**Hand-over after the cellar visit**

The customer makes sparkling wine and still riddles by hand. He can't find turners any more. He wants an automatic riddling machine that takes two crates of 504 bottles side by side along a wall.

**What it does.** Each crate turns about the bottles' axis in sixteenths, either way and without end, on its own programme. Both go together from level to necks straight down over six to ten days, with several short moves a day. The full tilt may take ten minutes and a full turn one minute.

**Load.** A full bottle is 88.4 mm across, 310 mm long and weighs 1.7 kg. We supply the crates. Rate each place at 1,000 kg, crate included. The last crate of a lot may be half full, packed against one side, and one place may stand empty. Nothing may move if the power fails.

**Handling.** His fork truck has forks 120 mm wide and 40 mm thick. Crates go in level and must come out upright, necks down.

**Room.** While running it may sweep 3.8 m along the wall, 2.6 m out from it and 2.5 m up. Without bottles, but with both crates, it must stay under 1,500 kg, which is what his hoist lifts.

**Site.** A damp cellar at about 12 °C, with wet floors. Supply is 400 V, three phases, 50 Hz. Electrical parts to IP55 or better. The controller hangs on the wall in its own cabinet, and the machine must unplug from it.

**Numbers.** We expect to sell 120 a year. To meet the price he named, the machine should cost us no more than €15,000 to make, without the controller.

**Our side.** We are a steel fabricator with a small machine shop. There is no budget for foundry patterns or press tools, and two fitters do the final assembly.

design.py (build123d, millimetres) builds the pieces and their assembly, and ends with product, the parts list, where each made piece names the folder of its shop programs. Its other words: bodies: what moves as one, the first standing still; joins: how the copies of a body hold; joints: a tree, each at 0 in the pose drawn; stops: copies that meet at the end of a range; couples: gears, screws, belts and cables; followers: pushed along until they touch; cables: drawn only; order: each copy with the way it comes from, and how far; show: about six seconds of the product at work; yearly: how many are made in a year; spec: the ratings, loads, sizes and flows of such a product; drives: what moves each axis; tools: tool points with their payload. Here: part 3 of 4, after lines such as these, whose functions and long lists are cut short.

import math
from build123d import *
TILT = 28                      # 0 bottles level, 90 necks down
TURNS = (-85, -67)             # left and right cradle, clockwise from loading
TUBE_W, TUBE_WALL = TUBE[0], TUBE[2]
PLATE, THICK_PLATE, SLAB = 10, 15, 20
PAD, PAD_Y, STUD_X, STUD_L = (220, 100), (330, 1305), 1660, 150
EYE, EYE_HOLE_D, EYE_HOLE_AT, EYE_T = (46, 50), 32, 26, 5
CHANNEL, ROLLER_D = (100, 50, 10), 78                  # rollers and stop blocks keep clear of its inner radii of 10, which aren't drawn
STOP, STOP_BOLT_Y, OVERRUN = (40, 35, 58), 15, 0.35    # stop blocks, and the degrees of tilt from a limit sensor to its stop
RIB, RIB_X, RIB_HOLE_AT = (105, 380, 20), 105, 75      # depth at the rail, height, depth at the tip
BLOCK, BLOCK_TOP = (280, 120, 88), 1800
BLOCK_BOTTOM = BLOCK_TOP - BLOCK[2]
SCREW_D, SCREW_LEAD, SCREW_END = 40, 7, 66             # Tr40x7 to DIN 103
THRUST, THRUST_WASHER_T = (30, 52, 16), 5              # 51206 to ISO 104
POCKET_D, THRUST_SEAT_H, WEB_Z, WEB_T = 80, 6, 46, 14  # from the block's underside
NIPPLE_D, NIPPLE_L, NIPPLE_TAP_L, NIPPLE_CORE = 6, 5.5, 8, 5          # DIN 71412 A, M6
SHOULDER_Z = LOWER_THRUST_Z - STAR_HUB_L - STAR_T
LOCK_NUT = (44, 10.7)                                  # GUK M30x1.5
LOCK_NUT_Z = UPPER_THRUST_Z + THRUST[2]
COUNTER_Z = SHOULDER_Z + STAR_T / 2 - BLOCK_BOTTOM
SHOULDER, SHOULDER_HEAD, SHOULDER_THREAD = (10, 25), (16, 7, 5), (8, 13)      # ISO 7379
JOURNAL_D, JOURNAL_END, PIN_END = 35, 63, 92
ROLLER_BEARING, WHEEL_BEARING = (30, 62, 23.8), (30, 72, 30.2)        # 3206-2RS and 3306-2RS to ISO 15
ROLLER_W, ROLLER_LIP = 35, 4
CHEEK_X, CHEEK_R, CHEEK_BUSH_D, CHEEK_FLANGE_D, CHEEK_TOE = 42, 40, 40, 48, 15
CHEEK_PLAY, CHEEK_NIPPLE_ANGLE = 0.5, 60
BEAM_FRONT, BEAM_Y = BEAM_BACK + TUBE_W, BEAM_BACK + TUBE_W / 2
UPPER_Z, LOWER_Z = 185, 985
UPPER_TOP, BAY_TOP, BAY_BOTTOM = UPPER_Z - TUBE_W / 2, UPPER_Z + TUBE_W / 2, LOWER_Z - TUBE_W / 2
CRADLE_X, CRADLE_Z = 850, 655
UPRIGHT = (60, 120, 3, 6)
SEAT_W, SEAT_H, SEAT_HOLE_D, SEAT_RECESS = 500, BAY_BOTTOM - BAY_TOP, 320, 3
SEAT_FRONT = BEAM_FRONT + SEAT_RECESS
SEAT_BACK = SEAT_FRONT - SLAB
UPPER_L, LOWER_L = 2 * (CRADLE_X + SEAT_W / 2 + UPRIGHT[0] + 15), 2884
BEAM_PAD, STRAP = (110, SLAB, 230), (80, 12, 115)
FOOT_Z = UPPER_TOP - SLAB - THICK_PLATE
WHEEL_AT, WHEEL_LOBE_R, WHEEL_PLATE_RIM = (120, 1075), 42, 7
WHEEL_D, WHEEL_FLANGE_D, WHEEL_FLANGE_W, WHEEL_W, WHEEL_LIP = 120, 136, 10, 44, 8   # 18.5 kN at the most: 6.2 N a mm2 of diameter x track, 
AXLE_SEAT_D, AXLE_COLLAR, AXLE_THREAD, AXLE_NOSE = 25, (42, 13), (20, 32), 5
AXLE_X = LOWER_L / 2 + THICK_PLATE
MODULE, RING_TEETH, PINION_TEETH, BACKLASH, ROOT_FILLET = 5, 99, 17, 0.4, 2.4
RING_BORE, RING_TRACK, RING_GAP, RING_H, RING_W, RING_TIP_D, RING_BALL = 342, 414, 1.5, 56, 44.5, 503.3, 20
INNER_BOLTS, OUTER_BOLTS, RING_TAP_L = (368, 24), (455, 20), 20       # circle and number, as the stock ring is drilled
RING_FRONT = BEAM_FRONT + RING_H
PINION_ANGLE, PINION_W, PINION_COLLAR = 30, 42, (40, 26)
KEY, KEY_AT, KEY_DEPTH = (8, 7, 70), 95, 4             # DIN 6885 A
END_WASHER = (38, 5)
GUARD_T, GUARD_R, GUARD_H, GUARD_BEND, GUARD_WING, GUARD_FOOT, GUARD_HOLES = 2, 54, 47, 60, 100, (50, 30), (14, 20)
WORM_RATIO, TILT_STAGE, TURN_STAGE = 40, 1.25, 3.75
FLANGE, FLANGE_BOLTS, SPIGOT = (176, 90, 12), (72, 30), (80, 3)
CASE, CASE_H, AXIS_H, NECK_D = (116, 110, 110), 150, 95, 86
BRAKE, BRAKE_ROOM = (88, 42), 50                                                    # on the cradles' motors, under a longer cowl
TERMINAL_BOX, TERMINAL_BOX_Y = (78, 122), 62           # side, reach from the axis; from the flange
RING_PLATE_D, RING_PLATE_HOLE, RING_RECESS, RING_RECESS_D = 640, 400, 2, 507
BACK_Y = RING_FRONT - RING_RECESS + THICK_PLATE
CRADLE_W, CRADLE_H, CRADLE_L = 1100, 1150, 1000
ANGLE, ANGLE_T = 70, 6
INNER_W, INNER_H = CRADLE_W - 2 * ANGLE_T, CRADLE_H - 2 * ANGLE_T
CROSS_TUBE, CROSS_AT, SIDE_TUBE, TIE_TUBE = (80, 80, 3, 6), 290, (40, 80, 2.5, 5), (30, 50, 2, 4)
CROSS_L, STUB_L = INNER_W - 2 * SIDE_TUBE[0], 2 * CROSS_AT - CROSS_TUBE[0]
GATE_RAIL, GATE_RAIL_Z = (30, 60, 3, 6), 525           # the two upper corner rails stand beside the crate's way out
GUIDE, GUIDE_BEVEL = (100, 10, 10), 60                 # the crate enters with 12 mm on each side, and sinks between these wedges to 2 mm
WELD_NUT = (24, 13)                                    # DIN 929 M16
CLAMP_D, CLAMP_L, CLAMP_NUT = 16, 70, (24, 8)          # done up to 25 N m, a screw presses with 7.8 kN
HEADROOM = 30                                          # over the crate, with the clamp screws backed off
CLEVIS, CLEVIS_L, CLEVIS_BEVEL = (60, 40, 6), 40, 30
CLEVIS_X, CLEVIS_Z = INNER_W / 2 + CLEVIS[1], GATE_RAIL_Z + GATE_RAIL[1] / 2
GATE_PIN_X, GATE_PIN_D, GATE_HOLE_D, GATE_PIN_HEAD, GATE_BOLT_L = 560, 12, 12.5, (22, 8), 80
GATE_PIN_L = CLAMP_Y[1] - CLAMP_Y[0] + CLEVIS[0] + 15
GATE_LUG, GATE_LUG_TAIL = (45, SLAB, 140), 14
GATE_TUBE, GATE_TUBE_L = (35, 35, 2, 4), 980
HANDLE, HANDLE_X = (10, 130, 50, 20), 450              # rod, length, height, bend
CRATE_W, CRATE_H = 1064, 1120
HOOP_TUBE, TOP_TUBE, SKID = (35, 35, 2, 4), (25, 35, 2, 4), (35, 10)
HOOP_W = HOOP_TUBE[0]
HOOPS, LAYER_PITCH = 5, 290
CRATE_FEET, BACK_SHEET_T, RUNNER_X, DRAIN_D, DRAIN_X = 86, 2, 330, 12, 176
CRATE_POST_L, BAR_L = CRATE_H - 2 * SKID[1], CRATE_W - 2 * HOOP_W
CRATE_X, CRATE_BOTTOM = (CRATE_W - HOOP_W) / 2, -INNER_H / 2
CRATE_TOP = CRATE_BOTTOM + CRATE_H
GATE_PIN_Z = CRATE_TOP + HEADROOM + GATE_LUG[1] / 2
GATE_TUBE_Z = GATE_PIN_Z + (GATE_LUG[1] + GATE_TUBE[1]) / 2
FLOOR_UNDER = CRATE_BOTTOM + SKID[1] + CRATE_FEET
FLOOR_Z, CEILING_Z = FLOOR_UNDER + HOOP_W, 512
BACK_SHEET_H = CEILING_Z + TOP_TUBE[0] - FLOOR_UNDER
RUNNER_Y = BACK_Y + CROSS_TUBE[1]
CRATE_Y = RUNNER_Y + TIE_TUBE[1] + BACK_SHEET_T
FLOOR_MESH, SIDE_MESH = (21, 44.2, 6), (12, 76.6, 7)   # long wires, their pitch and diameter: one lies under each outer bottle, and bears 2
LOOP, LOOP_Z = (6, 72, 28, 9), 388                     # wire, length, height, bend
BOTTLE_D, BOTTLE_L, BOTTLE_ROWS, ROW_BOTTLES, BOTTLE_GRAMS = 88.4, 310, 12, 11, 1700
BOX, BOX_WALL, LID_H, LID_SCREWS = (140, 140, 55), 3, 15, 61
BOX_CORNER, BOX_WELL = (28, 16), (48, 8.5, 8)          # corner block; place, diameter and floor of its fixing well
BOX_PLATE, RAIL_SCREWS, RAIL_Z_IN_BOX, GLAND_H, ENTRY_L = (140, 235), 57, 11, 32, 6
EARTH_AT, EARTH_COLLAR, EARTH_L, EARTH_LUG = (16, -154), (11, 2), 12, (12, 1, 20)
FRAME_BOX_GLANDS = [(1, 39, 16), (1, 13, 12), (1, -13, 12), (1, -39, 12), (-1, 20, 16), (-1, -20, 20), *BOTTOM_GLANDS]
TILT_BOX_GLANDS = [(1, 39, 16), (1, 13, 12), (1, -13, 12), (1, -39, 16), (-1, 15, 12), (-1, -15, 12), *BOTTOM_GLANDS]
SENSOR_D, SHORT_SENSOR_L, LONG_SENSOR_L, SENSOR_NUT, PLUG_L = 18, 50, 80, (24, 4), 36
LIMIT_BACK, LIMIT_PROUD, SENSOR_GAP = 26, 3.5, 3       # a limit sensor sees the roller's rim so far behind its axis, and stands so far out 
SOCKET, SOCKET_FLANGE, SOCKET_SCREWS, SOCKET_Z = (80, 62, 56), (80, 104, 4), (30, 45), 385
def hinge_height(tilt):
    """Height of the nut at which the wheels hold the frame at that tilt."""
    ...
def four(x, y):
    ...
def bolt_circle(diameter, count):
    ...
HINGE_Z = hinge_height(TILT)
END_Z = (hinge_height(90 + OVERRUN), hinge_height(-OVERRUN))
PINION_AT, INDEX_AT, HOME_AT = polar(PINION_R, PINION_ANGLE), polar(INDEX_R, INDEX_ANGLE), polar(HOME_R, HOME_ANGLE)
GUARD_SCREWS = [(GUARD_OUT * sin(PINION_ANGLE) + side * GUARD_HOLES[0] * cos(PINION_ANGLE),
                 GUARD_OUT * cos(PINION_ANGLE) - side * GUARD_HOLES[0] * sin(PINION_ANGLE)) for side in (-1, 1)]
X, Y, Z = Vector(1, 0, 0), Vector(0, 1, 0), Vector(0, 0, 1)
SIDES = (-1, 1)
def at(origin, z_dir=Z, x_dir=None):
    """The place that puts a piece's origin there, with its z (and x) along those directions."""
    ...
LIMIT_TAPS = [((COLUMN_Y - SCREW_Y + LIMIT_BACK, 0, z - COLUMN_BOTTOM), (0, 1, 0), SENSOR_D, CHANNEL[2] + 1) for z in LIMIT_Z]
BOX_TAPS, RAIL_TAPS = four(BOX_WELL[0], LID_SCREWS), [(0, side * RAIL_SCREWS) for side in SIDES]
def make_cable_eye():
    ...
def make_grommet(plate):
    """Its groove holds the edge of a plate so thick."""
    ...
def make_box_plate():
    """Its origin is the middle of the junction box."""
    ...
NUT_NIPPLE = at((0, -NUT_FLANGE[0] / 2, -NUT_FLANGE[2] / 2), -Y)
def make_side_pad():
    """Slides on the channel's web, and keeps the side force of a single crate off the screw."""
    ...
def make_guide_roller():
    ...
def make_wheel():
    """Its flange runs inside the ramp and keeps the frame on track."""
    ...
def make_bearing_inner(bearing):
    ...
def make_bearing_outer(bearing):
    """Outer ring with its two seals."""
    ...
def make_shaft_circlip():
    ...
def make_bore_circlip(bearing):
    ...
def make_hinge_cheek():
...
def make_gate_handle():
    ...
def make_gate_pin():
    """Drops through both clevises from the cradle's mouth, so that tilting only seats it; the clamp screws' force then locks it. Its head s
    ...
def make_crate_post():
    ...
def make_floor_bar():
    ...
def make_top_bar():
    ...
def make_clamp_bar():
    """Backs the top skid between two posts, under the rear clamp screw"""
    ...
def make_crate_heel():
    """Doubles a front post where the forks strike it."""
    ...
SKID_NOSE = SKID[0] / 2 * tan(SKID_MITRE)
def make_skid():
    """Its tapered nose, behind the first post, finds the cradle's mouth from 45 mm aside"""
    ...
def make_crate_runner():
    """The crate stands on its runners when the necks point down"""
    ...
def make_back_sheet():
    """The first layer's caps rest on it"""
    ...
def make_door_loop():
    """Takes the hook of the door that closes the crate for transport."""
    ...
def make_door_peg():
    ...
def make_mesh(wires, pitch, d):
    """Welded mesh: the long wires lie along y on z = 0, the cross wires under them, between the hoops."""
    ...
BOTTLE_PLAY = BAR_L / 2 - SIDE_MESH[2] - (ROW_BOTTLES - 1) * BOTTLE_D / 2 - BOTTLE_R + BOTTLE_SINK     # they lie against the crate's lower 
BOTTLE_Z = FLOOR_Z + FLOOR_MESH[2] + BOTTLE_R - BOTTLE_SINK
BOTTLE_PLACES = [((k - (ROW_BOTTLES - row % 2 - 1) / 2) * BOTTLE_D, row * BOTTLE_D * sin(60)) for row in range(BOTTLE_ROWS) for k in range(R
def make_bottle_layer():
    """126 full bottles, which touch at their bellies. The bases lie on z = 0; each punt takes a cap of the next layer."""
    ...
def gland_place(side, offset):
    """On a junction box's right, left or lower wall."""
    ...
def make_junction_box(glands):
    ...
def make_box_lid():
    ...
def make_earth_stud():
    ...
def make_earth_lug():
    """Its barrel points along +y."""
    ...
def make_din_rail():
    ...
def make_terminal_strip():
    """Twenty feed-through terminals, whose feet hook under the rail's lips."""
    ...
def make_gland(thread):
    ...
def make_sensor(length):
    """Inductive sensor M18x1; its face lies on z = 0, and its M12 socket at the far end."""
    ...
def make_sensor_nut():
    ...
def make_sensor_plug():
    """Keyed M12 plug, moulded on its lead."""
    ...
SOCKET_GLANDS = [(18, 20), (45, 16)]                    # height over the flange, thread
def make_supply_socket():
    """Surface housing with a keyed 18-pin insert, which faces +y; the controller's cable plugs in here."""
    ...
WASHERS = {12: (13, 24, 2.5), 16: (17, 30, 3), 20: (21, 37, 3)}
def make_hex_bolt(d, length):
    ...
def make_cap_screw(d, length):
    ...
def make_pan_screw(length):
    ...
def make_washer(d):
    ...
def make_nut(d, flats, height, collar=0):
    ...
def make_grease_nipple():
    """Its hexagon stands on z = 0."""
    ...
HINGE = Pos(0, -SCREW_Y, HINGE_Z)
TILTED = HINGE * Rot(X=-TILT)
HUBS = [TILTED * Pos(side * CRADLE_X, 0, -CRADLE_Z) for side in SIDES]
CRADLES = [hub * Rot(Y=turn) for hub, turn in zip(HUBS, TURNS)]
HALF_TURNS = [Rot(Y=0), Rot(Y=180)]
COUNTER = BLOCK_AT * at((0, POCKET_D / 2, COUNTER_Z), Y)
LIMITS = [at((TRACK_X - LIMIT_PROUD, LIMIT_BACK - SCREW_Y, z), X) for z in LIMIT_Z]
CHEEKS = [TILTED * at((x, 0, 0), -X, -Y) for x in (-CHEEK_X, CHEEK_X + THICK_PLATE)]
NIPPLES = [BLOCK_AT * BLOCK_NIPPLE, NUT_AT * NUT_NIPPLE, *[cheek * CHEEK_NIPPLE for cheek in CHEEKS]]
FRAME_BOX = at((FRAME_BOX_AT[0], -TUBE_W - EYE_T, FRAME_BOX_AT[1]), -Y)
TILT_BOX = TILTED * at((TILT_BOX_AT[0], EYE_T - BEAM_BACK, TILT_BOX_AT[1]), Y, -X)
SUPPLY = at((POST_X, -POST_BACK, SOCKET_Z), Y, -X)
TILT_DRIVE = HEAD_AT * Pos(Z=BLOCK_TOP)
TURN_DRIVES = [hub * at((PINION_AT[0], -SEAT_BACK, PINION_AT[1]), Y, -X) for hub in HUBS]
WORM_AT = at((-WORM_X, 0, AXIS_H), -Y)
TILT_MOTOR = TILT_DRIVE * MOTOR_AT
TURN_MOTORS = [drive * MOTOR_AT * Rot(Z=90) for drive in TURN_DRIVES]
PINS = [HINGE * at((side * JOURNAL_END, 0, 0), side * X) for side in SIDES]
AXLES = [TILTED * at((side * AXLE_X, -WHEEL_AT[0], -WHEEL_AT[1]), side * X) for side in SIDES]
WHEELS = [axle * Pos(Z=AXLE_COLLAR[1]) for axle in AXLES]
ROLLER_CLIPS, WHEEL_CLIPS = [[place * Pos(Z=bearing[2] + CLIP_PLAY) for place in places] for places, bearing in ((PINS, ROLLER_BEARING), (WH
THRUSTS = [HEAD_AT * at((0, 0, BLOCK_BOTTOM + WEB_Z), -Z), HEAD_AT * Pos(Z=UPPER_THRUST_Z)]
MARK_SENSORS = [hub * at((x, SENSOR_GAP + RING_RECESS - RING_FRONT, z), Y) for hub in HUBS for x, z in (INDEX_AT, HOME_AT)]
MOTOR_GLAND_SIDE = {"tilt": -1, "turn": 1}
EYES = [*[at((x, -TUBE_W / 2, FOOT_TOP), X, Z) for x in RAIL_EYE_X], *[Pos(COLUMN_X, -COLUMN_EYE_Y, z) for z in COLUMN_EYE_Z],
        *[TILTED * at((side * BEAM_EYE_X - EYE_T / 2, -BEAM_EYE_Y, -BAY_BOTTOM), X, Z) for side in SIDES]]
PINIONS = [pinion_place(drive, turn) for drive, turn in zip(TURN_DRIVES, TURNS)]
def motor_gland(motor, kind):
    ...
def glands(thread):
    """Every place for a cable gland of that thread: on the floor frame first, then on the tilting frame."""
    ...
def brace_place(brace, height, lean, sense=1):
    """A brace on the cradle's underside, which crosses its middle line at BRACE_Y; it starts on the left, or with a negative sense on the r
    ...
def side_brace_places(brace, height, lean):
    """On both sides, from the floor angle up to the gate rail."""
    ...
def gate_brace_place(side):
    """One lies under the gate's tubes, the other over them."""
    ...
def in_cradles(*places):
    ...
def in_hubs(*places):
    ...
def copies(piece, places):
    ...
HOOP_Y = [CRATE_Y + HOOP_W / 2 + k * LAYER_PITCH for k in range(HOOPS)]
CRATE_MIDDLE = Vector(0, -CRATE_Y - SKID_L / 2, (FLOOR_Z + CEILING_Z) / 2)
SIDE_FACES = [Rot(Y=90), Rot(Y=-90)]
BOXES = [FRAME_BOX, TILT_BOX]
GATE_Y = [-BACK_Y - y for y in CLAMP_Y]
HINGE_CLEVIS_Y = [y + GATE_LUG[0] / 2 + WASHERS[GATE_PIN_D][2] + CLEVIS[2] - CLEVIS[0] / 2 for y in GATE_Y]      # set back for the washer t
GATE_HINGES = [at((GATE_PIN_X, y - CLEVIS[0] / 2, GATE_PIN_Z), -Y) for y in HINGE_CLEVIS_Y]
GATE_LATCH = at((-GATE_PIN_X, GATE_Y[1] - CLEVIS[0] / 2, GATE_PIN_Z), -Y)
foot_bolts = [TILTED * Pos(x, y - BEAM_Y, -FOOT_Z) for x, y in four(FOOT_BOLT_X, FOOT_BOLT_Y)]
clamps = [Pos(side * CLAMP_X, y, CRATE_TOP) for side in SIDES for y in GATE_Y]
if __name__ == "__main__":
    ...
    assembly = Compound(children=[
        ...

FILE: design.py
        *copies(make_grease_nipple(), NIPPLES),  # Grease nipple
        *copies(make_guide_roller(), [pin * Pos(Z=-ROLLER_LIP) for pin in PINS]),  # Guide roller
        *copies(make_bearing_inner(ROLLER_BEARING), PINS),  # Roller bearing inner
        *copies(make_bearing_outer(ROLLER_BEARING), PINS),  # Roller bearing outer
        *copies(make_bore_circlip(ROLLER_BEARING), ROLLER_CLIPS),  # Roller circlip
        *copies(make_shaft_circlip(), ROLLER_CLIPS + WHEEL_CLIPS),  # Shaft circlip
        *copies(make_hinge_cheek(), CHEEKS),  # Hinge cheek
        *copies(make_cheek_bush(), [TILTED * at((side * (JOURNAL_END - CHEEK_PLAY), 0, 0), -side * X) for side in SIDES]),  # Cheek bush
        *copies(make_side_pad(), [pin * Pos(Z=PIN_END - JOURNAL_END) for pin in PINS]),  # Side pad
        *copies(make_cheek_foot(), [TILTED * at((side * CHEEK_X, -BEAM_Y, -FOOT_Z - THICK_PLATE / 2), side * X, side * Y) for side in SIDES]),  # Cheek foot
        *copies(make_washer(12), foot_bolts),  # Foot washer
        *copies(make_hex_bolt(12, 35), [place * Pos(Z=WASHERS[12][2]) for place in foot_bolts]),  # Foot bolt
        # tilting frame
        TILTED * at((-UPPER_L / 2, -BEAM_Y, -UPPER_Z), X, Y) * make_upper_beam(),  # Upper beam-1
        TILTED * at((-LOWER_L / 2, -BEAM_Y, -LOWER_Z), X, Z) * make_lower_beam(),  # Lower beam-1
        *copies(make_upright(), in_hubs(*[at((side * (SEAT_W + UPRIGHT[0]) / 2, -BEAM_Y, CRADLE_Z - BAY_BOTTOM), Z, -X) for side in SIDES])),  # Upright
        *copies(make_ring_seat(), in_hubs(at((0, -SEAT_BACK, 0), -Y))),  # Ring seat
        TILTED * at((-BEAM_PAD[2] / 2, BEAM_PAD[0] / 2 - BEAM_FRONT, SLAB / 2 - UPPER_TOP), X, Y) * make_beam_pad(),  # Beam pad-1
        TILTED * at((0, -BEAM_FRONT - STRAP[1] / 2, SLAB - 5 - UPPER_TOP), -Z) * make_strap(),  # Strap-1
        *copies(make_wheel_plate(), [TILTED * at((x, -WHEEL_AT[0], -WHEEL_AT[1]), -X, -Y) for x in (-LOWER_L / 2, AXLE_X)]),  # Wheel plate
        *copies(make_axle(), AXLES),  # Axle
        *copies(make_washer(20), [axle * at((0, 0, -THICK_PLATE), -Z) for axle in AXLES]),  # Axle washer
        *copies(make_nut(20, 30, 18, 6), [axle * at((0, 0, -THICK_PLATE - WASHERS[20][2]), -Z) for axle in AXLES]),  # Axle nut
        *copies(make_wheel(), [place * Pos(Z=-WHEEL_LIP) for place in WHEELS]),  # Wheel
        *copies(make_bearing_inner(WHEEL_BEARING), WHEELS),  # Wheel bearing inner
        *copies(make_bearing_outer(WHEEL_BEARING), WHEELS),  # Wheel bearing outer
        *copies(make_bore_circlip(WHEEL_BEARING), WHEEL_CLIPS),  # Wheel circlip
        *copies(make_inner_ring(), in_hubs(at((0, -BEAM_FRONT, 0), -Y))),  # Inner ring
        *copies(make_cap_screw(12, 60), in_hubs(*[at((x, -BEAM_FRONT - RING_W, z), -Y) for x, z in bolt_circle(*INNER_BOLTS)])),  # Inner ring screw
        *copies(make_pinion(), PINIONS),  # Pinion
        *copies(make_end_washer(), [pinion * Pos(Z=CASE_H) for pinion in PINIONS]),  # End washer
        *copies(make_hex_bolt(10, 30), [pinion * Pos(Z=CASE_H + END_WASHER[1]) for pinion in PINIONS]),  # End bolt
        *copies(make_key(), [place * Pos(Z=KEY_AT) for place in (TILT_DRIVE, *PINIONS)]),  # Key
        *copies(make_pinion_guard(), in_hubs(at((PINION_AT[0], -SEAT_FRONT, PINION_AT[1]), -Y) * Rot(Z=-PINION_ANGLE))),  # Pinion guard
        *copies(make_cap_screw(6, 12), in_hubs(*[at((x, -SEAT_FRONT - GUARD_T, z), -Y) for x, z in GUARD_SCREWS])),  # Guard screw
        # gearmotors
        TILT_DRIVE * make_gearbox_case(TILT_STAGE),  # Tilt gearbox-1
        TILT_DRIVE * make_worm_wheel(),  # Tilt worm wheel-1
        TILT_DRIVE * WORM_AT * make_worm(TILT_STAGE),  # Tilt worm-1
        TILT_MOTOR * make_motor_case(MOTOR_GLAND_SIDE["tilt"]),  # Tilt motor-1
        TILT_MOTOR * make_motor_stator(),  # Tilt stator-1
        TILT_MOTOR * make_motor_rotor(TILT_STAGE),  # Tilt rotor-1
        *copies(make_gearbox_case(TURN_STAGE), TURN_DRIVES),  # Turn gearbox
        *copies(make_worm_wheel(), PINIONS),  # Turn worm wheel
        *copies(make_worm(TURN_STAGE), [drive * WORM_AT for drive in TURN_DRIVES]),  # Turn worm
        *copies(make_motor_case(MOTOR_GLAND_SIDE["turn"], BRAKE_ROOM), TURN_MOTORS),  # Turn motor
        *copies(make_motor_stator(), TURN_MOTORS),  # Turn stator
        *copies(make_motor_rotor(TURN_STAGE, BRAKE_ROOM), TURN_MOTORS),  # Turn rotor
        *copies(make_motor_brake(), [motor * Pos(Z=SHIELD_Z) for motor in TURN_MOTORS]),  # Turn brake
        *copies(make_cap_screw(10, 30), [drive * Pos(x, y, FLANGE[2]) for drive in (TILT_DRIVE, *TURN_DRIVES) for x, y in four(*FLANGE_BOLTS)]),  # Flange screw
        # cradles
        *copies(make_toothed_ring(), in_cradles(at((0, RING_W - RING_FRONT, 0), -Y))),  # Toothed ring
        *copies(make_ring_plate(), in_cradles(at((0, -BACK_Y, 0), Y, -X))),  # Ring plate
        *copies(make_cap_screw(12, 30), in_cradles(*[at((x, -BACK_Y, z), -Y) for x, z in bolt_circle(*OUTER_BOLTS)])),  # Outer ring screw
        *copies(make_cross_tube(), in_cradles(*[half * at((-CROSS_L / 2, -BACK_Y - CROSS_TUBE[1] / 2, -CROSS_AT), X, Z) for half in HALF_TURNS])),  # Cross tube
        *copies(make_stub_tube(), in_cradles(*[half * Pos(-CROSS_AT, -BACK_Y - CROSS_TUBE[1] / 2, -STUB_L / 2) for half in HALF_TURNS])),  # Stub tube
        *copies(make_side_tube(), in_cradles(*[half * at(((SIDE_TUBE[0] - INNER_W) / 2, -BACK_Y - SIDE_TUBE[1] / 2, -INNER_H / 2), Z, -X) for half in HALF_TURNS])),  # Side tube
        *copies(make_tie_tube(), in_cradles(*[half * at((-CROSS_L / 2, -BACK_Y - TIE_TUBE[1] / 2, (TIE_TUBE[0] - INNER_H) / 2), X, Z) for half in HALF_TURNS])),  # Tie tube
        *copies(make_floor_angle(), in_cradles(at((-CRADLE_W / 2, -BACK_Y, -CRADLE_H / 2), -Y, X), at((CRADLE_W / 2, -BACK_Y - CRADLE_L, -CRADLE_H / 2), Y, -X))),  # Floor angle
        *copies(make_gate_rail(), in_cradles(*[at((side * (INNER_W + GATE_RAIL[0]) / 2, -BACK_Y, GATE_RAIL_Z), -Y) for side in SIDES])),  # Gate rail
        *copies(make_floor_inner_brace(), in_cradles(brace_place(FLOOR_INNER, (CRADLE_H - ANGLE_T) / 2, -1))),  # Floor inner brace
        *copies(make_floor_outer_brace(), in_cradles(brace_place(FLOOR_OUTER, (CRADLE_H + ANGLE_T) / 2, 1))),  # Floor outer brace
        *copies(make_side_inner_brace(), in_cradles(*side_brace_places(SIDE_INNER, (CRADLE_W - ANGLE_T) / 2, -1))),  # Side inner brace
        *copies(make_side_outer_brace(), in_cradles(*side_brace_places(SIDE_OUTER, (CRADLE_W + ANGLE_T) / 2, 1))),  # Side outer brace
        *copies(make_crate_guide(), in_cradles(*[at((side * (INNER_W - GUIDE[1]) / 2, y, CRATE_BOTTOM), Z, -side * Y) for side in SIDES for y in GATE_Y])),  # Crate guide
        # gates
        *copies(make_clevis(), in_cradles(*[at((side * CLEVIS_X, y, CLEVIS_Z), Z, side * Y) for side, places in zip(SIDES, (GATE_Y, HINGE_CLEVIS_Y)) for y in places])),  # Clevis
        *copies(make_gate_lug(), in_cradles(*[at((side * (GATE_PIN_X + GATE_LUG_TAIL), y, GATE_PIN_Z), -side * X) for side in SIDES for y in GATE_Y])),  # Gate lug
        *copies(make_gate_tube(), in_cradles(*[at((-GATE_TUBE_L / 2, y, GATE_TUBE_Z), X) for y in GATE_Y])),  # Gate tube
        *copies(make_gate_brace(), in_cradles(*[gate_brace_place(side) for side in SIDES])),  # Gate brace
        *copies(make_gate_handle(), in_cradles(Pos(-HANDLE_X, GATE_Y[1], GATE_TUBE_Z + GATE_TUBE[1] / 2))),  # Gate handle
        *copies(make_hex_bolt(GATE_PIN_D, GATE_BOLT_L), in_cradles(*GATE_HINGES)),  # Gate bolt
        *copies(make_washer(GATE_PIN_D), in_cradles(*[bolt * Pos(Z=CLEVIS[2] - CLEVIS[0]) for bolt in GATE_HINGES])),  # Gate washer
        *copies(make_nut(GATE_PIN_D, 18, 10.8, 3.6), in_cradles(*[bolt * at((0, 0, -CLEVIS[0]), -Z) for bolt in GATE_HINGES])),  # Gate nut
        *copies(make_gate_pin(), in_cradles(GATE_LATCH)),  # Gate pin
        *copies(make_hex_bolt(CLAMP_D, CLAMP_L), in_cradles(*[clamp * Pos(Z=CLAMP_L) for clamp in clamps])),  # Clamp screw
        *copies(make_nut(CLAMP_D, *CLAMP_NUT), in_cradles(*[clamp * Pos(Z=HEADROOM + GATE_LUG[1]) for clamp in clamps])),  # Clamp nut
        # crates
        *copies(make_skid(), in_cradles(*[at((side * CRATE_X, SKID_NOSE - CRATE_Y, z), -Y, side * X) for z in (CRATE_BOTTOM + SKID[1] / 2, CRATE_TOP - SKID[1] / 2) for side in SIDES])),  # Skid
        *copies(make_crate_post(), in_cradles(*[at((side * CRATE_X, -y, CRATE_BOTTOM + SKID[1]), Z, -X) for side in SIDES for y in HOOP_Y])),  # Crate post
        *copies(make_floor_bar(), in_cradles(*[at((-BAR_L / 2, -y, FLOOR_Z - HOOP_W / 2), X, Z) for y in HOOP_Y])),  # Floor bar
        *copies(make_top_bar(), in_cradles(*[at((-BAR_L / 2, -y, CEILING_Z + TOP_TUBE[0] / 2), X, -Z if y == HOOP_Y[0] else Z) for y in HOOP_Y])),  # Top bar
        *copies(make_clamp_bar(), in_cradles(*[at((side * CRATE_X, -CRATE_Y - HOOP_W, CRATE_TOP - SKID[1] - TOP_TUBE[1] / 2), -Y) for side in SIDES])),  # Clamp bar
        *copies(make_crate_heel(), in_cradles(*[Pos(side * (BAR_L - TOP_TUBE[0]) / 2, -HOOP_Y[-1], FLOOR_UNDER - CRATE_FEET) for side in SIDES])),  # Crate heel
        *copies(make_mesh(*FLOOR_MESH), in_cradles(*[Pos(CRATE_MIDDLE) * half * Pos(Z=(FLOOR_Z - CEILING_Z) / 2) for half in HALF_TURNS])),  # Floor mesh
        *copies(make_mesh(*SIDE_MESH), in_cradles(*[Pos(CRATE_MIDDLE) * face * Pos(Z=-BAR_L / 2) for face in SIDE_FACES])),  # Side mesh
        *copies(make_back_sheet(), in_cradles(at((0, -CRATE_Y, FLOOR_UNDER + BACK_SHEET_H / 2), Y))),  # Back sheet
        *copies(make_crate_runner(), in_cradles(*[Pos(k * RUNNER_X, -RUNNER_Y - TIE_TUBE[1] / 2, FLOOR_UNDER) for k in (-1, 0, 1)])),  # Crate runner
        *copies(make_door_loop(), in_cradles(*[at((CRATE_W / 2, -HOOP_Y[-1], side * LOOP_Z - LOOP[1] / 2), X, Z) for side in SIDES])),  # Door loop

        *copies(make_door_peg(), in_cradles(at((CRATE_W / 2, -HOOP_Y[-1], CRATE_TOP - 2 * SKID[1]), X))),  # Door peg
        *copies(make_bottle_layer(), in_cradles(*[at((-BOTTLE_PLAY, -CRATE_Y - BOTTLE_L - k * LAYER_PITCH, BOTTLE_Z), Y, -X) for k in range(HOOPS - 1)])),  # Bottle layer
        # electrics
        FRAME_BOX * Pos(Z=-EYE_T) * make_box_plate(),  # Box plate-1
        TILT_BOX * Pos(Z=-EYE_T) * make_box_plate(),  # Beam box plate-1
        FRAME_BOX * make_junction_box(FRAME_BOX_GLANDS),  # Frame box-1
        TILT_BOX * make_junction_box([(-side, offset, thread) for side, offset, thread in TILT_BOX_GLANDS]),  # Tilt box-1
        FRAME_BOX * Pos(Z=BOX[2]) * make_box_lid(),  # Frame box lid-1
        TILT_BOX * Pos(Z=BOX[2]) * make_box_lid(),  # Tilt box lid-1
        *copies(make_din_rail(), [box * Pos(Z=RAIL_Z_IN_BOX) for box in BOXES]),  # Terminal rail
        *copies(make_terminal_strip(), [box * Pos(Z=RAIL_Z_IN_BOX) for box in BOXES]),  # Terminal strip
        *copies(make_pan_screw(8), [box * Pos(x, y, RAIL_Z_IN_BOX + 1) for box in BOXES for x, y in RAIL_TAPS]),  # Rail screw
        *copies(make_pan_screw(12), [box * Pos(x, y, BOX_WELL[2]) for box in BOXES for x, y in BOX_TAPS]),  # Box screw
        *copies(make_earth_stud(), [box * Pos(EARTH_AT) for box in BOXES]),  # Earth stud
        *copies(make_earth_lug(), [box * Pos(*EARTH_AT, EARTH_COLLAR[1]) for box in BOXES]),  # Earth lug
        *copies(make_nut(6, 10, 5.2, 1.8), [box * Pos(*EARTH_AT, EARTH_COLLAR[1] + EARTH_LUG[1]) for box in BOXES]),  # Earth nut
        *copies(make_pan_screw(20), [box * Pos(x, y, BOX[2] + LID_H - 4) for box in BOXES for x, y in four(LID_SCREWS, LID_SCREWS)]),  # Lid screw
        SUPPLY * make_supply_socket(),  # Supply socket-1
        *copies(make_pan_screw(8), [SUPPLY * Pos(x, y, SOCKET_FLANGE[2]) for x, y in four(*SOCKET_SCREWS)]),  # Socket screw
        *copies(make_gland(12), glands(12)),  # Small gland
        *copies(make_gland(16), glands(16)),  # Middle gland
        *copies(make_gland(20), glands(20)),  # Large gland
        *copies(make_sensor(SHORT_SENSOR_L), [*LIMITS, COUNTER]),  # Column sensor
        *copies(make_sensor(LONG_SENSOR_L), MARK_SENSORS),  # Cradle sensor
        *copies(make_sensor_nut(), [*[place * Pos(Z=CHANNEL[2] + LIMIT_PROUD) for place in LIMITS], COUNTER * Pos(Z=(BLOCK[1] - POCKET_D) / 2), *[place * Pos(Z=RING_FRONT - RING_RECESS - SENSOR_GAP - SEAT_BACK) for place in MARK_SENSORS]]),  # Sensor nut
        *copies(make_sensor_plug(), [*[place * Pos(Z=SHORT_SENSOR_L) for place in (*LIMITS, COUNTER)], *[place * Pos(Z=LONG_SENSOR_L) for place in MARK_SENSORS]]),  # Sensor plug
        *copies(make_cable_eye(), EYES[:-2]),  # Cable eye
        *copies(make_cable_eye(), EYES[-2:]),  # Beam eye
        *copies(make_grommet(EYE_T), [eye * Pos(X=EYE_HOLE_AT) for eye in EYES]),  # Grommet
        at((RIB_X - PLATE / 2, RIB_HOLE_AT - TUBE_W, BLOCK_BOTTOM + COUNTER_Z), X) * make_grommet(PLATE),  # Rib grommet-1
    ])

# ================================================================ the product

def names(piece, *numbers):
    return [f"{piece}-{n}" for n in numbers]


def run_of(piece, first, last):
    return names(piece, *range(first, last + 1))


def share(piece, count, k):
    """The copies of a piece that belong to the left (k = 0) or the right (k = 1) half."""
    return run_of(piece, k * count + 1, (k + 1) * count)


def point(place, *xyz):
    return list((place * Pos(*xyz)).position)


def direction(place, way):
    return list((Rot(*place.orientation) * Pos(way)).position)


def made(material, finish, *pieces):
    return {name: {"folder": name.lower().replace(" ", "_"), "material": material, "finish": finish} for name in pieces}


def bought(name, finish, material, grams, **more):
    return {"bought": name, "finish": finish, "material": material, "grams": grams, **more}


def thread(male, d, pitch, start, end):
    return {"male": male, "d": d, "pitch": pitch, "from": list(start), "to": list(end)}


def put(what, way=None, travel=60, place=Location()):
    step = {"put": [what] if isinstance(what, str) else what}
    return {**step, "from": direction(place, way), "travel": travel} if way else step


def group(name, *steps):
    return {"group": name, "steps": list(steps)}


def welds(first, *others):
    """MIG fillet welds; those along a ramp and on the meshes are stitches and spots"""
    return [[a, b, "weld"] for a in first for names_b in others for b in names_b]


GALVANIZED, BROWN, TAN, ZINC, GREY = "zinc steel", "#8c6247 paint", "#b98f68 paint", "zinc steel", "#8a7a68 paint"
S235, S355 = "mild steel S235", "structural steel S355"
HANDS = ("left", "right")
SCREW_SET = "rolled lead screw Tr40x7 with machined end, flanged bronze nut and two safety nuts"
SLEWING_RING = "four-point ball slewing ring 503 x 342 x 56, sealed, 99 teeth of module 5"
THRUST_BEARING = "thrust ball bearing 51206"
TILT_CLUTCH, TURN_CLUTCH = 80, 220                     # N m; the clutches lie between worm wheel and hollow shaft, and aren't drawn
GEARMOTOR = "three-phase geared motor 400 V 0.37 kW 1370 rpm IP55 with thermal protector"
GEARMOTORS = {"Tilt": f"{GEARMOTOR}, helical-worm gearbox 50:1, 170 N m, slip clutch set to {TILT_CLUTCH} N m, hollow shaft 25",
              "Turn": f"{GEARMOTOR}, spring brake 4 N m and its rectifier, helical-worm gearbox 150:1, 170 N m, slip clutch set to {TURN_CLUTCH} N m, hollow shaft 25"}


def gearmotor_pieces(kind):
    unit, side = GEARMOTORS[kind], MOTOR_GLAND_SIDE[kind.lower()]
    entry = thread(False, 16, 1.5, (GLAND_OUT, side * TERMINAL_BOX[0] / 2, TERMINAL_BOX_Y), (GLAND_OUT, side * (TERMINAL_BOX[0] / 2 - 5), TERMINAL_BOX_Y))
    return {f"{kind} gearbox": bought(unit, GREY, "cast iron", 7500),
            f"{kind} worm wheel": bought(unit, "bronze", "phosphor bronze", 1500),
            f"{kind} worm": bought(unit, "steel", "case-hardening steel 16MnCr5", 550),
            f"{kind} motor": bought(unit, GREY, "aluminium A380", 1900, threads=[entry]),
            f"{kind} stator": bought(unit, "copper", "electrical steel M400-50A", 3000),
            f"{kind} rotor": bought(unit, "steel", "electrical steel M400-50A", 1700)}


def box_pieces(name, entries):
    unit = f"polycarbonate junction box 140 x 140 x 70 IP66 with lid gasket, brass inserts and threaded entries, {name.lower()}"
    taps = [thread(False, 4, 0.7, (x, y, BOX[2]), (x, y, BOX[2] - 12)) for x, y in four(LID_SCREWS, LID_SCREWS)]
    taps += [thread(False, size, 1.5, point(gland_place(side, offset), 0, 0, 0), point(gland_place(side, offset), 0, 0, -ENTRY_L)) for side, offset, size in entries]
    taps += [thread(False, 4, 0.7, (x, y, RAIL_Z_IN_BOX), (x, y, 1.5)) for x, y in RAIL_TAPS]
    return {name: bought(unit, "#cdbfa6 plastic", "PC", 230, threads=taps), f"{name} lid": bought(unit, "#cdbfa6 plastic", "PC", 100)}


def sensor_piece(length):
    return bought(f"inductive sensor M18x1 x {length}, PNP, 24 V, 8 mm flush, IP67", "nickel", "brass C360", length,
                  threads=[thread(True, SENSOR_D, 1, (0, 0, 0), (0, 0, length)), thread(True, 12, 1, (0, 0, length), (0, 0, length + 10))])


def gland_piece(size):
    return bought(f"cable gland M{size}x1.5 IP68", "grey plastic", "PA6", size - 6, threads=[thread(True, size, 1.5, (0, 0, 0), (0, 0, -8))])


pieces = {
    **made(S235, GALVANIZED, "Low gusset", "Top gusset", "Lug", "Nut bar", "Hanger rib", "Column pad", "Column tie", "Head plate", "Box plate", "Cable eye"),
    **made(S355, GALVANIZED, "Foot", "Post", "Rail", "Ramp", "Floor pad", "Hanger", "Column lug", "Left channel", "Right channel"),
    **made(S235, BROWN, "Upright", "Ring seat", "Beam pad", "Strap", "Beam box plate", "Beam eye", "Ring plate", "Cross tube", "Stub tube", "Side tube", "Tie tube",
           "Floor inner brace", "Floor outer brace", "Side inner brace", "Side outer brace", "Crate guide", "Gate brace", "Gate handle"),
    **made(S355, BROWN, "Upper beam", "Lower beam", "Hinge cheek", "Cheek foot", "Wheel plate", "Floor angle", "Gate rail", "Clevis", "Gate lug", "Gate tube"),
    **made(S235, TAN, "Skid", "Crate post", "Floor bar", "Top bar", "Clamp bar", "Crate heel", "Back sheet", "Crate runner", "Door loop", "Door peg"),
    **made(S355, ZINC, "Bearing block", "Nut keeper", "Gate pin"),
    **made(S235, ZINC, "Counting star", "End washer"),
    **made("steel DC01", BROWN, "Pinion guard"),
    **made("steel C45", ZINC, "Guide roller", "Stop block"),
    **made("steel C45", "#c49a3c paint", "Wheel"),
    **made("alloy steel 42CrMo4", "blackened steel", "Trunnion block", "Axle", "Pinion"),
    **made("phosphor bronze", "bronze", "Screw bush", "Cheek bush", "Side pad"),
    # Bolts and cap screws are of class 8.8; all but the clamp screws go in with thread locker, which isn't listed
    **{name: {"bought": standard} for name, standard in {
        "Stud nut": "ISO4032 M16", "Rail washer": "ISO7089 M16", "Rail bolt": "ISO4017 M16x35",
        "Column washer": "ISO7089 M12", "Column bolt": "ISO4017 M12x30", "Block screw": "ISO4762 M12x90",
        "Stop bolt": "ISO4017 M12x30", "Star screw": "ISO4026 M6x16", "Foot washer": "ISO7089 M12", "Foot bolt": "ISO4017 M12x35",
        "Axle washer": "ISO7089 M20", "Axle nut": "ISO7040 M20", "Inner ring screw": "ISO4762 M12x60", "Outer ring screw": "ISO4762 M12x30",
        "End bolt": "ISO4017 M10x30", "Guard screw": "ISO4762 M6x12", "Flange screw": "ISO4762 M10x30",
        "Clamp screw": f"ISO4017 M{CLAMP_D}x{CLAMP_L}", "Clamp nut": f"ISO4035 M{CLAMP_D}", "Gate nut": f"ISO7040 M{GATE_PIN_D}", "Gate washer": f"ISO7089 M{GATE_PIN_D}",
        "Rail screw": "ISO7045 M4x8", "Box screw": "ISO7045 M4x12", "Lid screw": "ISO7045 M4x20", "Socket screw": "ISO7045 M4x8", "Earth nut": "ISO7040 M6"}.items()},
    "Lead screw": bought(SCREW_SET, "blackened steel", "steel C45", 14500, threads=[thread(True, THRUST[0], 1.5, (0, 0, LOCK_NUT_Z - 2 - SHOULDER_Z), (0, 0, LOCK_NUT_Z + 11 - SHOULDER_Z))]),
    "Lead nut": bought(SCREW_SET, "bronze", "phosphor bronze", 1250, threads=[thread(False, NIPPLE_D, 1, point(NUT_NIPPLE, 0, 0, 0), point(NUT_NIPPLE, 0, 0, -NIPPLE_TAP_L))]),
    "Safety nut": bought(SCREW_SET, "bronze", "phosphor bronze", 300),
    "Nut screw": bought("shoulder screw ISO 7379 10x25 M8", "blackened steel", "alloy steel 42CrMo4", 30,
                        threads=[thread(True, SHOULDER_THREAD[0], 1.25, (0, 0, -SHOULDER[1]), (0, 0, -SHOULDER[1] - SHOULDER_THREAD[1]))]),
    "Grease nipple": bought("grease nipple DIN 71412 A M6", ZINC, "free-cutting steel 11SMnPb30", 3, threads=[thread(True, NIPPLE_D, 1, (0, 0, 0), (0, 0, -NIPPLE_L))]),
    "Block seal": bought("radial shaft seal DIN 3760 A 55x68x8", "black rubber", "rubber NBR", 20),
    "Lock nut": bought("self-locking shaft nut GUK M30x1.5", ZINC, "steel C45", 60, threads=[thread(False, THRUST[0], 1.5, (0, 0, 0), (0, 0, LOCK_NUT[1]))]),
    "Thrust seat": bought(THRUST_BEARING, "steel", "bearing steel 100Cr6", 50),
    "Thrust runner": bought(THRUST_BEARING, "steel", "bearing steel 100Cr6", 80),
    **{f"{kind} bearing {ring}": bought(f"double-row ball bearing {number}-2RS", "steel", "bearing steel 100Cr6", grams / 2)
       for kind, number, grams in (("Roller", 3206, 290), ("Wheel", 3306, 520)) for ring in ("inner", "outer")},
    "Shaft circlip": bought("circlip DIN 471 30x1.5", "blackened steel", "spring steel", 4, flexible=True),
    "Roller circlip": bought("circlip DIN 472 62x2", "blackened steel", "spring steel", 12, flexible=True),
    "Wheel circlip": bought("circlip DIN 472 72x2.5", "blackened steel", "spring steel", 18, flexible=True),
    "Block dowel": bought("slotted spring pin ISO 8752 8x24", "blackened steel", "spring steel", 6),
    "Gate bolt": bought(f"hexagon bolt with plain shank ISO 4014 M{GATE_PIN_D}x{GATE_BOLT_L}", ZINC, "bolt steel 23MnB4", 85,
                        threads=[thread(True, GATE_PIN_D, 1.75, (0, 0, 30 - GATE_BOLT_L), (0, 0, -GATE_BOLT_L))]),
    "Key": bought("parallel key DIN 6885 A 8x7x70", "steel", "steel C45", 30),
    "Inner ring": bought(SLEWING_RING, "blackened steel", "alloy steel 42CrMo4", 15000),
    "Toothed ring": bought(SLEWING_RING, "blackened steel", "alloy steel 42CrMo4", 16000,
                           threads=[thread(False, 12, 1.75, (x, y, RING_W), (x, y, RING_W - RING_TAP_L)) for x, y in bolt_circle(*OUTER_BOLTS)]),
    **gearmotor_pieces("Tilt"), **gearmotor_pieces("Turn"),
    "Turn brake": bought(GEARMOTORS["Turn"], "blackened steel", S235, 1300),
    "Pad nut": bought("weld nut DIN 929 M16", GALVANIZED, S235, 29, threads=[thread(False, 16, 2, (0, 0, 0), (0, 0, WELD_NUT[1]))]),
    "Levelling stud": bought(f"hexagon socket set screw DIN 913 M16x{STUD_L}", ZINC, "bolt steel 23MnB4", 195, threads=[thread(True, 16, 2, (0, 0, 0), (0, 0, -STUD_L))]),
    "Floor mesh": bought("welded mesh 44.2 x 290 of cold-drawn steel wire 6", TAN, S355, 6300),
    "Side mesh": bought("welded mesh 76.6 x 290 of cold-drawn steel wire 7", TAN, S355, 5300),
    "Bottle layer": bought("126 full champagne bottles 75 cl", "#1a0f0b plastic", "glass", len(BOTTLE_PLACES) * BOTTLE_GRAMS, prop=True),
    **box_pieces("Frame box", FRAME_BOX_GLANDS), **box_pieces("Tilt box", [(-side, offset, size) for side, offset, size in TILT_BOX_GLANDS]),
    "Terminal rail": bought("top-hat rail EN 60715 35 x 7.5", ZINC, "steel DC01", 42),
    "Terminal strip": bought("20 clip-on terminal blocks 2.5 mm2, 800 V 24 A, two of them earthed to the rail", "grey plastic", "PA6 V0", 160),
    "Supply socket": bought("heavy-duty connector, size 10 B, surface housing with keyed 18-pin insert and earth, 500 V 16 A IP65", "grey paint", "aluminium A380", 380,
                            threads=[thread(False, size, 1.5, (-SOCKET[0] / 2, 0, z), (5 - SOCKET[0] / 2, 0, z)) for z, size in SOCKET_GLANDS]),
    "Grommet": bought("rubber grommet 26 x 32 for 5 mm plate", "black rubber", "rubber EPDM", 5),
    "Rib grommet": bought("rubber grommet 26 x 32 for 10 mm plate", "black rubber", "rubber EPDM", 7),
    "Earth stud": bought("collared weld stud M6x12", "copper", S235, 4, threads=[thread(True, 6, 1, (0, 0, EARTH_COLLAR[1]), (0, 0, EARTH_COLLAR[1] + EARTH_L))]),
    "Earth lug": bought("ring terminal M6 for 2.5 mm2", "tin", "copper", 2),
    "Small gland": gland_piece(12), "Middle gland": gland_piece(16), "Large gland": gland_piece(20),
    "Column sensor": sensor_piece(SHORT_SENSOR_L), "Cradle sensor": sensor_piece(LONG_SENSOR_L),
    "Sensor nut": bought("thin nut M18x1", "nickel", "brass C360", 8, threads=[thread(False, SENSOR_D, 1, (0, 0, 0), (0, 0, SENSOR_NUT[1]))]),
    "Sensor plug": bought("M12 plug, A-coded, moulded on a lead 3 x 0.34 mm2", "black plastic", "TPU", 15, threads=[thread(False, 12, 1, (0, 0, 0), (0, 0, 10))]),
}
pieces["Axle"]["threads"] = [thread(True, AXLE_THREAD[0], 2.5, (0, 0, -AXLE_SEAT_L - 6), (0, 0, -AXLE_SEAT_L - AXLE_THREAD[1]))]
pieces["Right channel"]["threads"] = [thread(False, SENSOR_D, 1, start, Vector(start) + Y * CHANNEL[2]) for start, *_ in LIMIT_TAPS]
pieces["Bearing block"]["threads"] = [thread(False, SENSOR_D, 1, (0, BLOCK[1] / 2, COUNTER_Z), (0, POCKET_D / 2, COUNTER_Z))]
pieces["Ring seat"]["threads"] = [thread(False, SENSOR_D, 1, (*place, 0), (*place, SLAB)) for place in (INDEX_AT, HOME_AT)]

CRADLE_PIECES = {"Toothed ring": 1, "Ring plate": 1, "Outer ring screw": OUTER_BOLTS[1], "Cross tube": 2, "Stub tube": 2, "Side tube": 2, "Tie tube": 2, "Floor angle": 2, "Gate rail": 2,
                 "Floor inner brace": 1, "Floor outer brace": 1, "Side inner brace": 2, "Side outer brace": 2, "Crate guide": 4, "Clevis": 4, "Gate bolt": 2, "Gate washer": 2, "Gate nut": 2,
                 "Skid": 4, "Crate post": 2 * HOOPS, "Floor bar": HOOPS, "Top bar": HOOPS, "Clamp bar": 2, "Crate heel": 2, "Floor mesh": 2, "Side mesh": 2, "Back sheet": 1, "Crate runner": 3,
                 "Door loop": 2, "Door peg": 1, "Bottle layer": HOOPS - 1}
GATE_PIECES = {"Gate lug": 4, "Gate tube": 2, "Gate brace": 2, "Gate handle": 1, "Clamp screw": 4, "Clamp nut": 4}
TILT_PIECES = {"Hinge cheek": (1, 2), "Cheek bush": (1, 2), "Grease nipple": (3, 4), "Cheek foot": (1, 2), "Foot washer": (1, 4), "Foot bolt": (1, 4), "Upper beam": (1, 1), "Lower beam": (1, 1),
               "Upright": (1, 4), "Ring seat": (1, 2), "Beam pad": (1, 1), "Strap": (1, 1), "Wheel plate": (1, 2), "Axle": (1, 2), "Axle washer": (1, 2), "Axle nut": (1, 2),
               "Wheel bearing inner": (1, 2), "Shaft circlip": (3, 4), "Inner ring": (1, 2), "Inner ring screw": (1, 2 * INNER_BOLTS[1]), "Pinion guard": (1, 2), "Guard screw": (1, 4),
               "Turn gearbox": (1, 2), "Turn motor": (1, 2), "Turn stator": (1, 2), "Turn brake": (1, 2), "Flange screw": (5, 12), "Beam box plate": (1, 1), "Tilt box": (1, 1), "Tilt box lid": (1, 1),
               "Terminal rail": (2, 2), "Terminal strip": (2, 2), "Rail screw": (3, 4), "Box screw": (5, 8), "Lid screw": (5, 8), "Earth stud": (2, 2), "Earth lug": (2, 2), "Earth nut": (2, 2),
               "Small gland": (5, 9), "Middle gland": (5, 8), "Large gland": (4, 4),
               "Cradle sensor": (1, 4), "Sensor nut": (4, 7), "Sensor plug": (4, 7), "Beam eye": (1, 2), "Grommet": (6, 7)}

# The safety nuts are held by the screw's thread, and joined to nothing; they are counted with the carriage
# A crate is set in by a fork truck and held by four clamp screws with lock nuts; it is counted with its cradle, and the screws, done up, with the gate
bodies = {
    "frame": ["Rail-1"],
    "screw": ["Lead screw-1", "Counting star-1", "Star screw-1", "Lock nut-1", "Thrust runner-1", "Thrust runner-2", "Key-1", "Tilt worm wheel-1"],
    "tilt worm": ["Tilt worm-1"],
    "tilt rotor": ["Tilt rotor-1"],
    "carriage": ["Trunnion block-1", "Lead nut-1", "Grease nipple-2", "Nut keeper-1", *run_of("Nut screw", 1, 4),
                 *[name for piece in ("Safety nut", "Roller bearing inner", "Shaft circlip", "Side pad") for name in names(piece, 1, 2)]],
    "tilting frame": [name for piece, span in TILT_PIECES.items() for name in run_of(piece, *span)],
}


def hinge(name, on, moves, place, way=Z, **more):
    return {"name": name, "type": "hinge", "on": on, "moves": moves, "at": point(place, 0, 0, 0), "axis": direction(place, way), **more}


# The sensors end the travel at 0 and 90 degrees; the ranges run on to the stop blocks.
LIFT_RANGE = [z - HINGE_Z for z in END_Z]
joints = [
    {"name": "lift", "type": "slide", "on": "frame", "moves": "carriage", "at": point(HINGE, 0, 0, 0), "axis": [0, 0, 1], "range": LIFT_RANGE},
    hinge("tilt", "carriage", "tilting frame", HINGE, -X, range=[-OVERRUN - TILT, 90 + OVERRUN - TILT]),
    hinge("screw", "frame", "screw", THRUSTS[1]),
    hinge("tilt worm", "frame", "tilt worm", TILT_DRIVE * WORM_AT),
    hinge("tilt rotor", "frame", "tilt rotor", TILT_MOTOR),
]
couples = [
    {"follows": "screw", "drive": "lift", "ratio": -360 / SCREW_LEAD, "between": ["Lead screw-1", "Lead nut-1"], "unit": True},
    {"follows": "tilt worm", "drive": "screw", "ratio": WORM_RATIO, "between": ["Tilt worm-1", "Tilt worm wheel-1"], "unit": True},
    {"follows": "tilt rotor", "drive": "tilt worm", "ratio": -TILT_STAGE, "between": ["Tilt rotor-1", "Tilt worm-1"], "unit": True},
]

# The motor gives 2.58 N m at 1370 rpm. The gearboxes are rated for 170 N m, and for half as much again at the start; their clutches slip before that.
# Screw: 50:1 at 72% gives 93 N m, the clutch passes 80, and the thread, at 33%, makes 23.7 kN of that. The ramps keep the load near balance: with 1000 kg in each
# cradle the screw pulls or pushes 13 kN at the most, which takes 44 N m. Against a stop each guide roller bears 17 kN, under its bearing's static 20 kN.
# The screw locks itself, so its motor has no brake. Cradle: 150:1, then pinion and ring at 95%; a full crate takes 510 N m with the ring's friction.
MOTOR_RPM, GEARBOX_TORQUE = 1370, 170
TILT_RATIO, TURN_RATIO = WORM_RATIO * TILT_STAGE, WORM_RATIO * TURN_STAGE * RING_TEETH / PINION_TEETH
LIFT_FORCE = round(TILT_CLUTCH * 0.33 * 2000 * math.pi / SCREW_LEAD, -2)
TURN_TORQUE, TURN_PEAK = [round(torque * RING_TEETH / PINION_TEETH * 0.95, -1) for torque in (GEARBOX_TORQUE, TURN_CLUTCH)]
drives = [{"joint": "lift", "by": ["Tilt stator-1", "Tilt rotor-1"], "rated": LIFT_FORCE, "peak": LIFT_FORCE, "speed": round(MOTOR_RPM / TILT_RATIO * SCREW_LEAD / 60, 1)}]
followers = [{"joint": "tilt", "between": ["Wheel-2", "Ramp-2"], "toward": -1}]
stops = [{"joint": "lift", "at": end, "between": ["Guide roller-2", block]} for end, block in zip(LIFT_RANGE, names("Stop block", 2, 4))]


def lift_for(tilt):
    return hinge_height(tilt) - HINGE_Z


LOADING, UNLOADING = [-turn for turn in TURNS], [180 - turn for turn in TURNS]

joins = [
    *welds(["Rail-1"], names("Nut bar", 1, 2), ["Column pad-1", "Box plate-1"], names("Cable eye", 1, 2)),
    *welds(["Rail-2"], names("Nut bar", 3, 4), ["Hanger-1"], names("Hanger rib", 1, 2)),
    *welds(["Hanger-1"], names("Hanger rib", 1, 2)),
    *welds(["Left channel-1", "Right channel-1"], run_of("Column lug", 1, 3), names("Column tie", 1, 2), ["Head plate-1"]),
    *welds(["Right channel-1"], run_of("Cable eye", 3, 5)),
    *welds(["Upper beam-1", "Lower beam-1"], run_of("Upright", 1, 4), names("Ring seat", 1, 2)),
    *welds(["Upper beam-1"], ["Beam pad-1", "Strap-1"]), *welds(["Beam pad-1"], ["Strap-1"]),
    *welds(["Lower beam-1"], names("Wheel plate", 1, 2), ["Beam box plate-1"], names("Beam eye", 1, 2)),
    ["Screw bush-1", "Bearing block-1", "press"], ["Block seal-1", "Bearing block-1", "press"],
    *[[runner, "Lead screw-1", "press"] for runner in names("Thrust runner", 1, 2)],
    *[[dowel, "Head plate-1", "press"] for dowel in names("Block dowel", 1, 2)],
    *[[f"Grommet-{n + 1}", eye, "snap"] for n, eye in enumerate(run_of("Cable eye", 1, 5) + names("Beam eye", 1, 2))], ["Rib grommet-1", "Hanger rib-2", "snap"],
    ["Earth stud-1", "Box plate-1", "weld"], ["Earth stud-2", "Beam box plate-1", "weld"],
    *[[f"Terminal strip-{n}", f"Terminal rail-{n}", "clamp"] for n in (1, 2)],
]

for k, hand in enumerate(HANDS):
    n = k + 1
    own = {piece: share(piece, count, k) for piece, count in CRADLE_PIECES.items()}
    gate = {piece: share(piece, count, k) for piece, count in GATE_PIECES.items()}
    rails = own["Floor angle"] + own["Gate rail"]
    posts = own["Crate post"][:HOOPS], own["Crate post"][HOOPS:]
    bodies.update({
        f"{hand} roller": [f"Guide roller-{n}", f"Roller bearing outer-{n}", f"Roller circlip-{n}"],
        f"{hand} wheel": [f"Wheel-{n}", f"Wheel bearing outer-{n}", f"Wheel circlip-{n}"],
        f"{hand} cradle": [name for copies_of in own.values() for name in copies_of],
        f"{hand} gate": [name for copies_of in gate.values() for name in copies_of],
        f"{hand} gate pin": [f"Gate pin-{n}"],
        f"{hand} pinion": [f"Pinion-{n}", f"Key-{n + 1}", f"End washer-{n}", f"End bolt-{n}", f"Turn worm wheel-{n}"],
        f"{hand} worm": [f"Turn worm-{n}"],
        f"{hand} rotor": [f"Turn rotor-{n}"],
    })
    joints += [
        hinge(f"{hand} roller", "carriage", f"{hand} roller", PINS[k]),
        hinge(f"{hand} wheel", "tilting frame", f"{hand} wheel", WHEELS[k]),
        hinge(f"{hand} turn", "tilting frame", f"{hand} cradle", HUBS[k] * Pos(Y=-BEAM_FRONT - RING_H / 2), Y),
        hinge(f"{hand} pinion", "tilting frame", f"{hand} pinion", TURN_DRIVES[k]),
        hinge(f"{hand} worm", "tilting frame", f"{hand} worm", TURN_DRIVES[k] * WORM_AT),
        hinge(f"{hand} rotor", "tilting frame", f"{hand} rotor", TURN_MOTORS[k]),
        {**hinge(f"{hand} gate pin", f"{hand} cradle", f"{hand} gate pin", CRADLES[k] * GATE_LATCH), "type": "slide", "range": [0, GATE_PIN_L], "comes_out": True},
        hinge(f"{hand} gate", f"{hand} cradle", f"{hand} gate", CRADLES[k] * GATE_HINGES[0], -Z, range=[0, GATE_OPEN], holds_by=[f"Gate pin-{n}", gate["Gate lug"][1]],
              after={"lift": lift_for(90), f"{hand} turn": UNLOADING[k], f"{hand} gate pin": GATE_PIN_L}),
    ]
    stops += [{"joint": f"{hand} gate pin", "at": 0, "between": [f"Gate pin-{n}", own["Clevis"][1]]},
              {"joint": f"{hand} gate", "at": 0, "between": [gate["Clamp screw"][1], own["Skid"][2]]},
              {"joint": f"{hand} gate", "at": GATE_OPEN, "between": [gate["Gate lug"][3], own["Clevis"][3]]}]
    couples += [
        {"follows": f"{hand} pinion", "drive": f"{hand} turn", "ratio": -RING_TEETH / PINION_TEETH, "between": [f"Pinion-{n}", f"Toothed ring-{n}"]},
        {"follows": f"{hand} worm", "drive": f"{hand} pinion", "ratio": WORM_RATIO, "between": [f"Turn worm-{n}", f"Turn worm wheel-{n}"], "unit": True},
        {"follows": f"{hand} rotor", "drive": f"{hand} worm", "ratio": -TURN_STAGE, "between": [f"Turn rotor-{n}", f"Turn worm-{n}"], "unit": True},
    ]
    drives.append({"joint": f"{hand} turn", "by": [f"Turn stator-{n}", f"Turn rotor-{n}"], "rated": TURN_TORQUE, "peak": TURN_PEAK,
                   "speed": round(MOTOR_RPM / TURN_RATIO * 6, 1), "brake": True})
    joins += [
        *welds([f"Foot-{n}"], [f"Post-{n}", f"Ramp-{n}", f"Low gusset-{n}"], share("Floor pad", 2, k)),
        *welds([f"Post-{n}"], [f"Ramp-{n}", f"Low gusset-{n}", f"Top gusset-{n}", f"Lug-{2 * n - 1}"]),
        *welds([f"Ramp-{n}"], [f"Lug-{2 * n}"]), *welds([f"Floor pad-{2 * n - 1}"], [f"Pad nut-{n}"]),
        *welds([f"Hinge cheek-{n}"], [f"Cheek foot-{n}"]),
        *welds([f"Ring seat-{n}"], share("Upright", 2, k)),
        [f"Cheek bush-{n}", f"Hinge cheek-{n}", "press"], [f"Axle-{n}", f"Wheel plate-{n}", "press"],
        [f"Side pad-{n}", "Trunnion block-1", "press"],
        *[join for kind, m, shaft, rim in (("Roller", n, "Trunnion block-1", f"Guide roller-{n}"), ("Wheel", n + 2, f"Axle-{n}", f"Wheel-{n}")) for join in (
            [f"{kind} bearing inner-{n}", shaft, "press"], [f"{kind} bearing outer-{n}", rim, "press"], [f"Shaft circlip-{m}", shaft, "snap"], [f"{kind} circlip-{n}", rim, "snap"])],
        # cradle
        *welds(own["Cross tube"], own["Ring plate"], own["Stub tube"], own["Side tube"]),
        *welds(own["Stub tube"], own["Ring plate"]), *welds(own["Tie tube"], own["Side tube"]),
        *welds(own["Floor inner brace"] + own["Floor outer brace"], own["Floor angle"]), *welds(own["Floor inner brace"], own["Floor outer brace"]),
        *[join for side in (0, 1) for join in (
            *welds([own[piece][side] for piece in ("Side tube", "Side inner brace", "Side outer brace")], rails[side::2]),
            *welds([own["Side inner brace"][side]], [own["Side outer brace"][side]]),
            *welds([own["Floor angle"][side]], own["Crate guide"][2 * side:2 * side + 2]),
            *welds([own["Gate rail"][side]], own["Clevis"][2 * side:2 * side + 2]))],
        # gate
        *[join for m in (0, 1) for join in welds([gate["Gate tube"][m]], gate["Gate lug"][m::2], gate["Gate brace"])],
        *welds(gate["Gate handle"], [gate["Gate tube"][1]]),
        # crate
        *[join for side in (0, 1) for join in (
            *welds(posts[side], own["Skid"][side::2], [own["Side mesh"][side]]),
            *welds([own["Clamp bar"][side]], posts[side][:2], [own["Skid"][side + 2]]),
            *welds([own["Crate heel"][side]], [posts[side][-1], own["Floor bar"][-1]]))],
        *[join for m in range(HOOPS) for join in welds([posts[0][m], posts[1][m]], [own["Floor bar"][m], own["Top bar"][m]])],
        *welds([own["Floor mesh"][0]], own["Floor bar"]), *welds([own["Floor mesh"][1]], own["Top bar"]),
        *welds(own["Back sheet"], [posts[0][0], posts[1][0], own["Floor bar"][0], own["Top bar"][0]], own["Crate runner"]),
        *welds([posts[1][-1]], own["Door loop"], own["Door peg"]),
        *[[layer, under, "rests"] for layer, below in zip(own["Bottle layer"], own["Back sheet"] + own["Bottle layer"]) for under in (below, own["Floor mesh"][0], own["Side mesh"][0])],
    ]


# ---------------------------------------------------------------- order of assembly

def side_frame_steps(k):
    n, inward = k + 1, -SIDES[k] * X
    return group(f"{HANDS[k]} side frame", put(f"Foot-{n}"), put(f"Post-{n}", Z), put([f"Low gusset-{n}", f"Top gusset-{n}"], Y), put(f"Ramp-{n}", inward),
                 put(share("Floor pad", 2, k), -Z), put(share("Lug", 2, k), inward), put(f"Pad nut-{n}", Z), put(f"Levelling stud-{n}", Z), put(f"Stud nut-{n}", Z, 180))


def rail_steps(k, *more):
    return group(("low rail", "top rail")[k], put(f"Rail-{k + 1}"), put(f"Nut bar-{2 * k + 1}", -X, 400), put(f"Nut bar-{2 * k + 2}", X, 400), *more)


def wheel_steps(name, rim, kind, k):
    """A wheel or roller is built aside, pressed on its pin and clipped."""
    n = k + 1
    place, clip = {"Roller": (PINS[k], n), "Wheel": (WHEELS[k], n + 2)}[kind]
    return [group(name, put(rim), put([f"{kind} bearing inner-{n}", f"{kind} bearing outer-{n}"], Z, 50, place), put(f"{kind} circlip-{n}", Z, 30, place)),
            put(f"@{name}", Z, 60, place), put(f"Shaft circlip-{clip}", Z, 30, place)]


def gearmotor_steps(kind, n, place, screws, gland, motor):
    parts = [f"{kind} {part}-{n}" for part in ("gearbox", "worm wheel", "worm", "motor", "stator", "rotor", "brake") if f"{kind} {part}" in pieces]
    return [put(parts, Z, 180, place), put(screws, Z, 180, place), put(gland, Z, 30, motor_gland(motor, kind.lower()))]


def sensor_steps(sensor, n, place):
    return [put(sensor, Z, 100, place), put(f"Sensor nut-{n}", Z, 80, place), put(f"Sensor plug-{n}", Z, 30, place)]


def gland_steps(size, piece, *numbers):
    return [put(f"{piece}-{n}", Z, 30, glands(size)[n - 1]) for n in numbers]


def box_steps(name, n):
    place = BOXES[n - 1]
    return [put(f"{name}-1", Z, 60, place), put(share("Box screw", 4, n - 1), Z, 70, place),
            group(f"terminals {n}", put(f"Terminal rail-{n}"), put(f"Terminal strip-{n}", Y, 140, place)), put(f"@terminals {n}", Z, 70, place),
            put(share("Rail screw", 2, n - 1), Z, 70, place), put(f"Earth lug-{n}", Z, 30, place), put(f"Earth nut-{n}", Z, 30, place),
            put(f"{name} lid-1", Z, 30, place), put(share("Lid screw", 4, n - 1), Z, 30, place)]


def nipple_step(n):
    return put(f"Grease nipple-{n}", Z, 20, NIPPLES[n - 1])


def cheek_steps(k):
    n, outward = k + 1, SIDES[k] * X
    return [group(f"{HANDS[k]} cheek", put(f"Cheek foot-{n}"), put(f"Hinge cheek-{n}", Z, 40, TILTED), put(f"Cheek bush-{n}", outward, 30), nipple_step(n + 2)),
            put(f"@{HANDS[k]} cheek", outward, 90), *wheel_steps(f"{HANDS[k]} roller", f"Guide roller-{n}", "Roller", k), put(f"Side pad-{n}", outward, 30)]


def hub_steps(k):
    n, axle, drive = k + 1, AXLES[k], TURN_DRIVES[k]
    return [put(f"Axle-{n}", Z, 70, axle), put(f"Axle washer-{n}", -Z, 45, axle), put(f"Axle nut-{n}", -Z, 45, axle), *wheel_steps(f"{HANDS[k]} wheel", f"Wheel-{n}", "Wheel", k),
            put([f"Inner ring-{n}", f"Toothed ring-{n}"], -Y, 80, TILTED), put(share("Inner ring screw", INNER_BOLTS[1], k), -Y, 80, TILTED),
            *gearmotor_steps("Turn", n, drive, share("Flange screw", 4, n), f"Middle gland-{n + 6}", TURN_MOTORS[k]),
            group(f"{HANDS[k]} pinion", put(f"Pinion-{n}"), put(f"Key-{n + 1}", X, 40, PINIONS[k])), put(f"@{HANDS[k]} pinion", -Z, 240, drive),
            put(f"End washer-{n}", Z, 30, drive), put(f"End bolt-{n}", Z, 50, drive), put(f"Pinion guard-{n}", -Z, 70, drive), put(share("Guard screw", 2, k), -Z, 70, drive),
            *[step for m in (2 * k, 2 * k + 1) for step in sensor_steps(f"Cradle sensor-{m + 1}", m + 4, MARK_SENSORS[m])]]
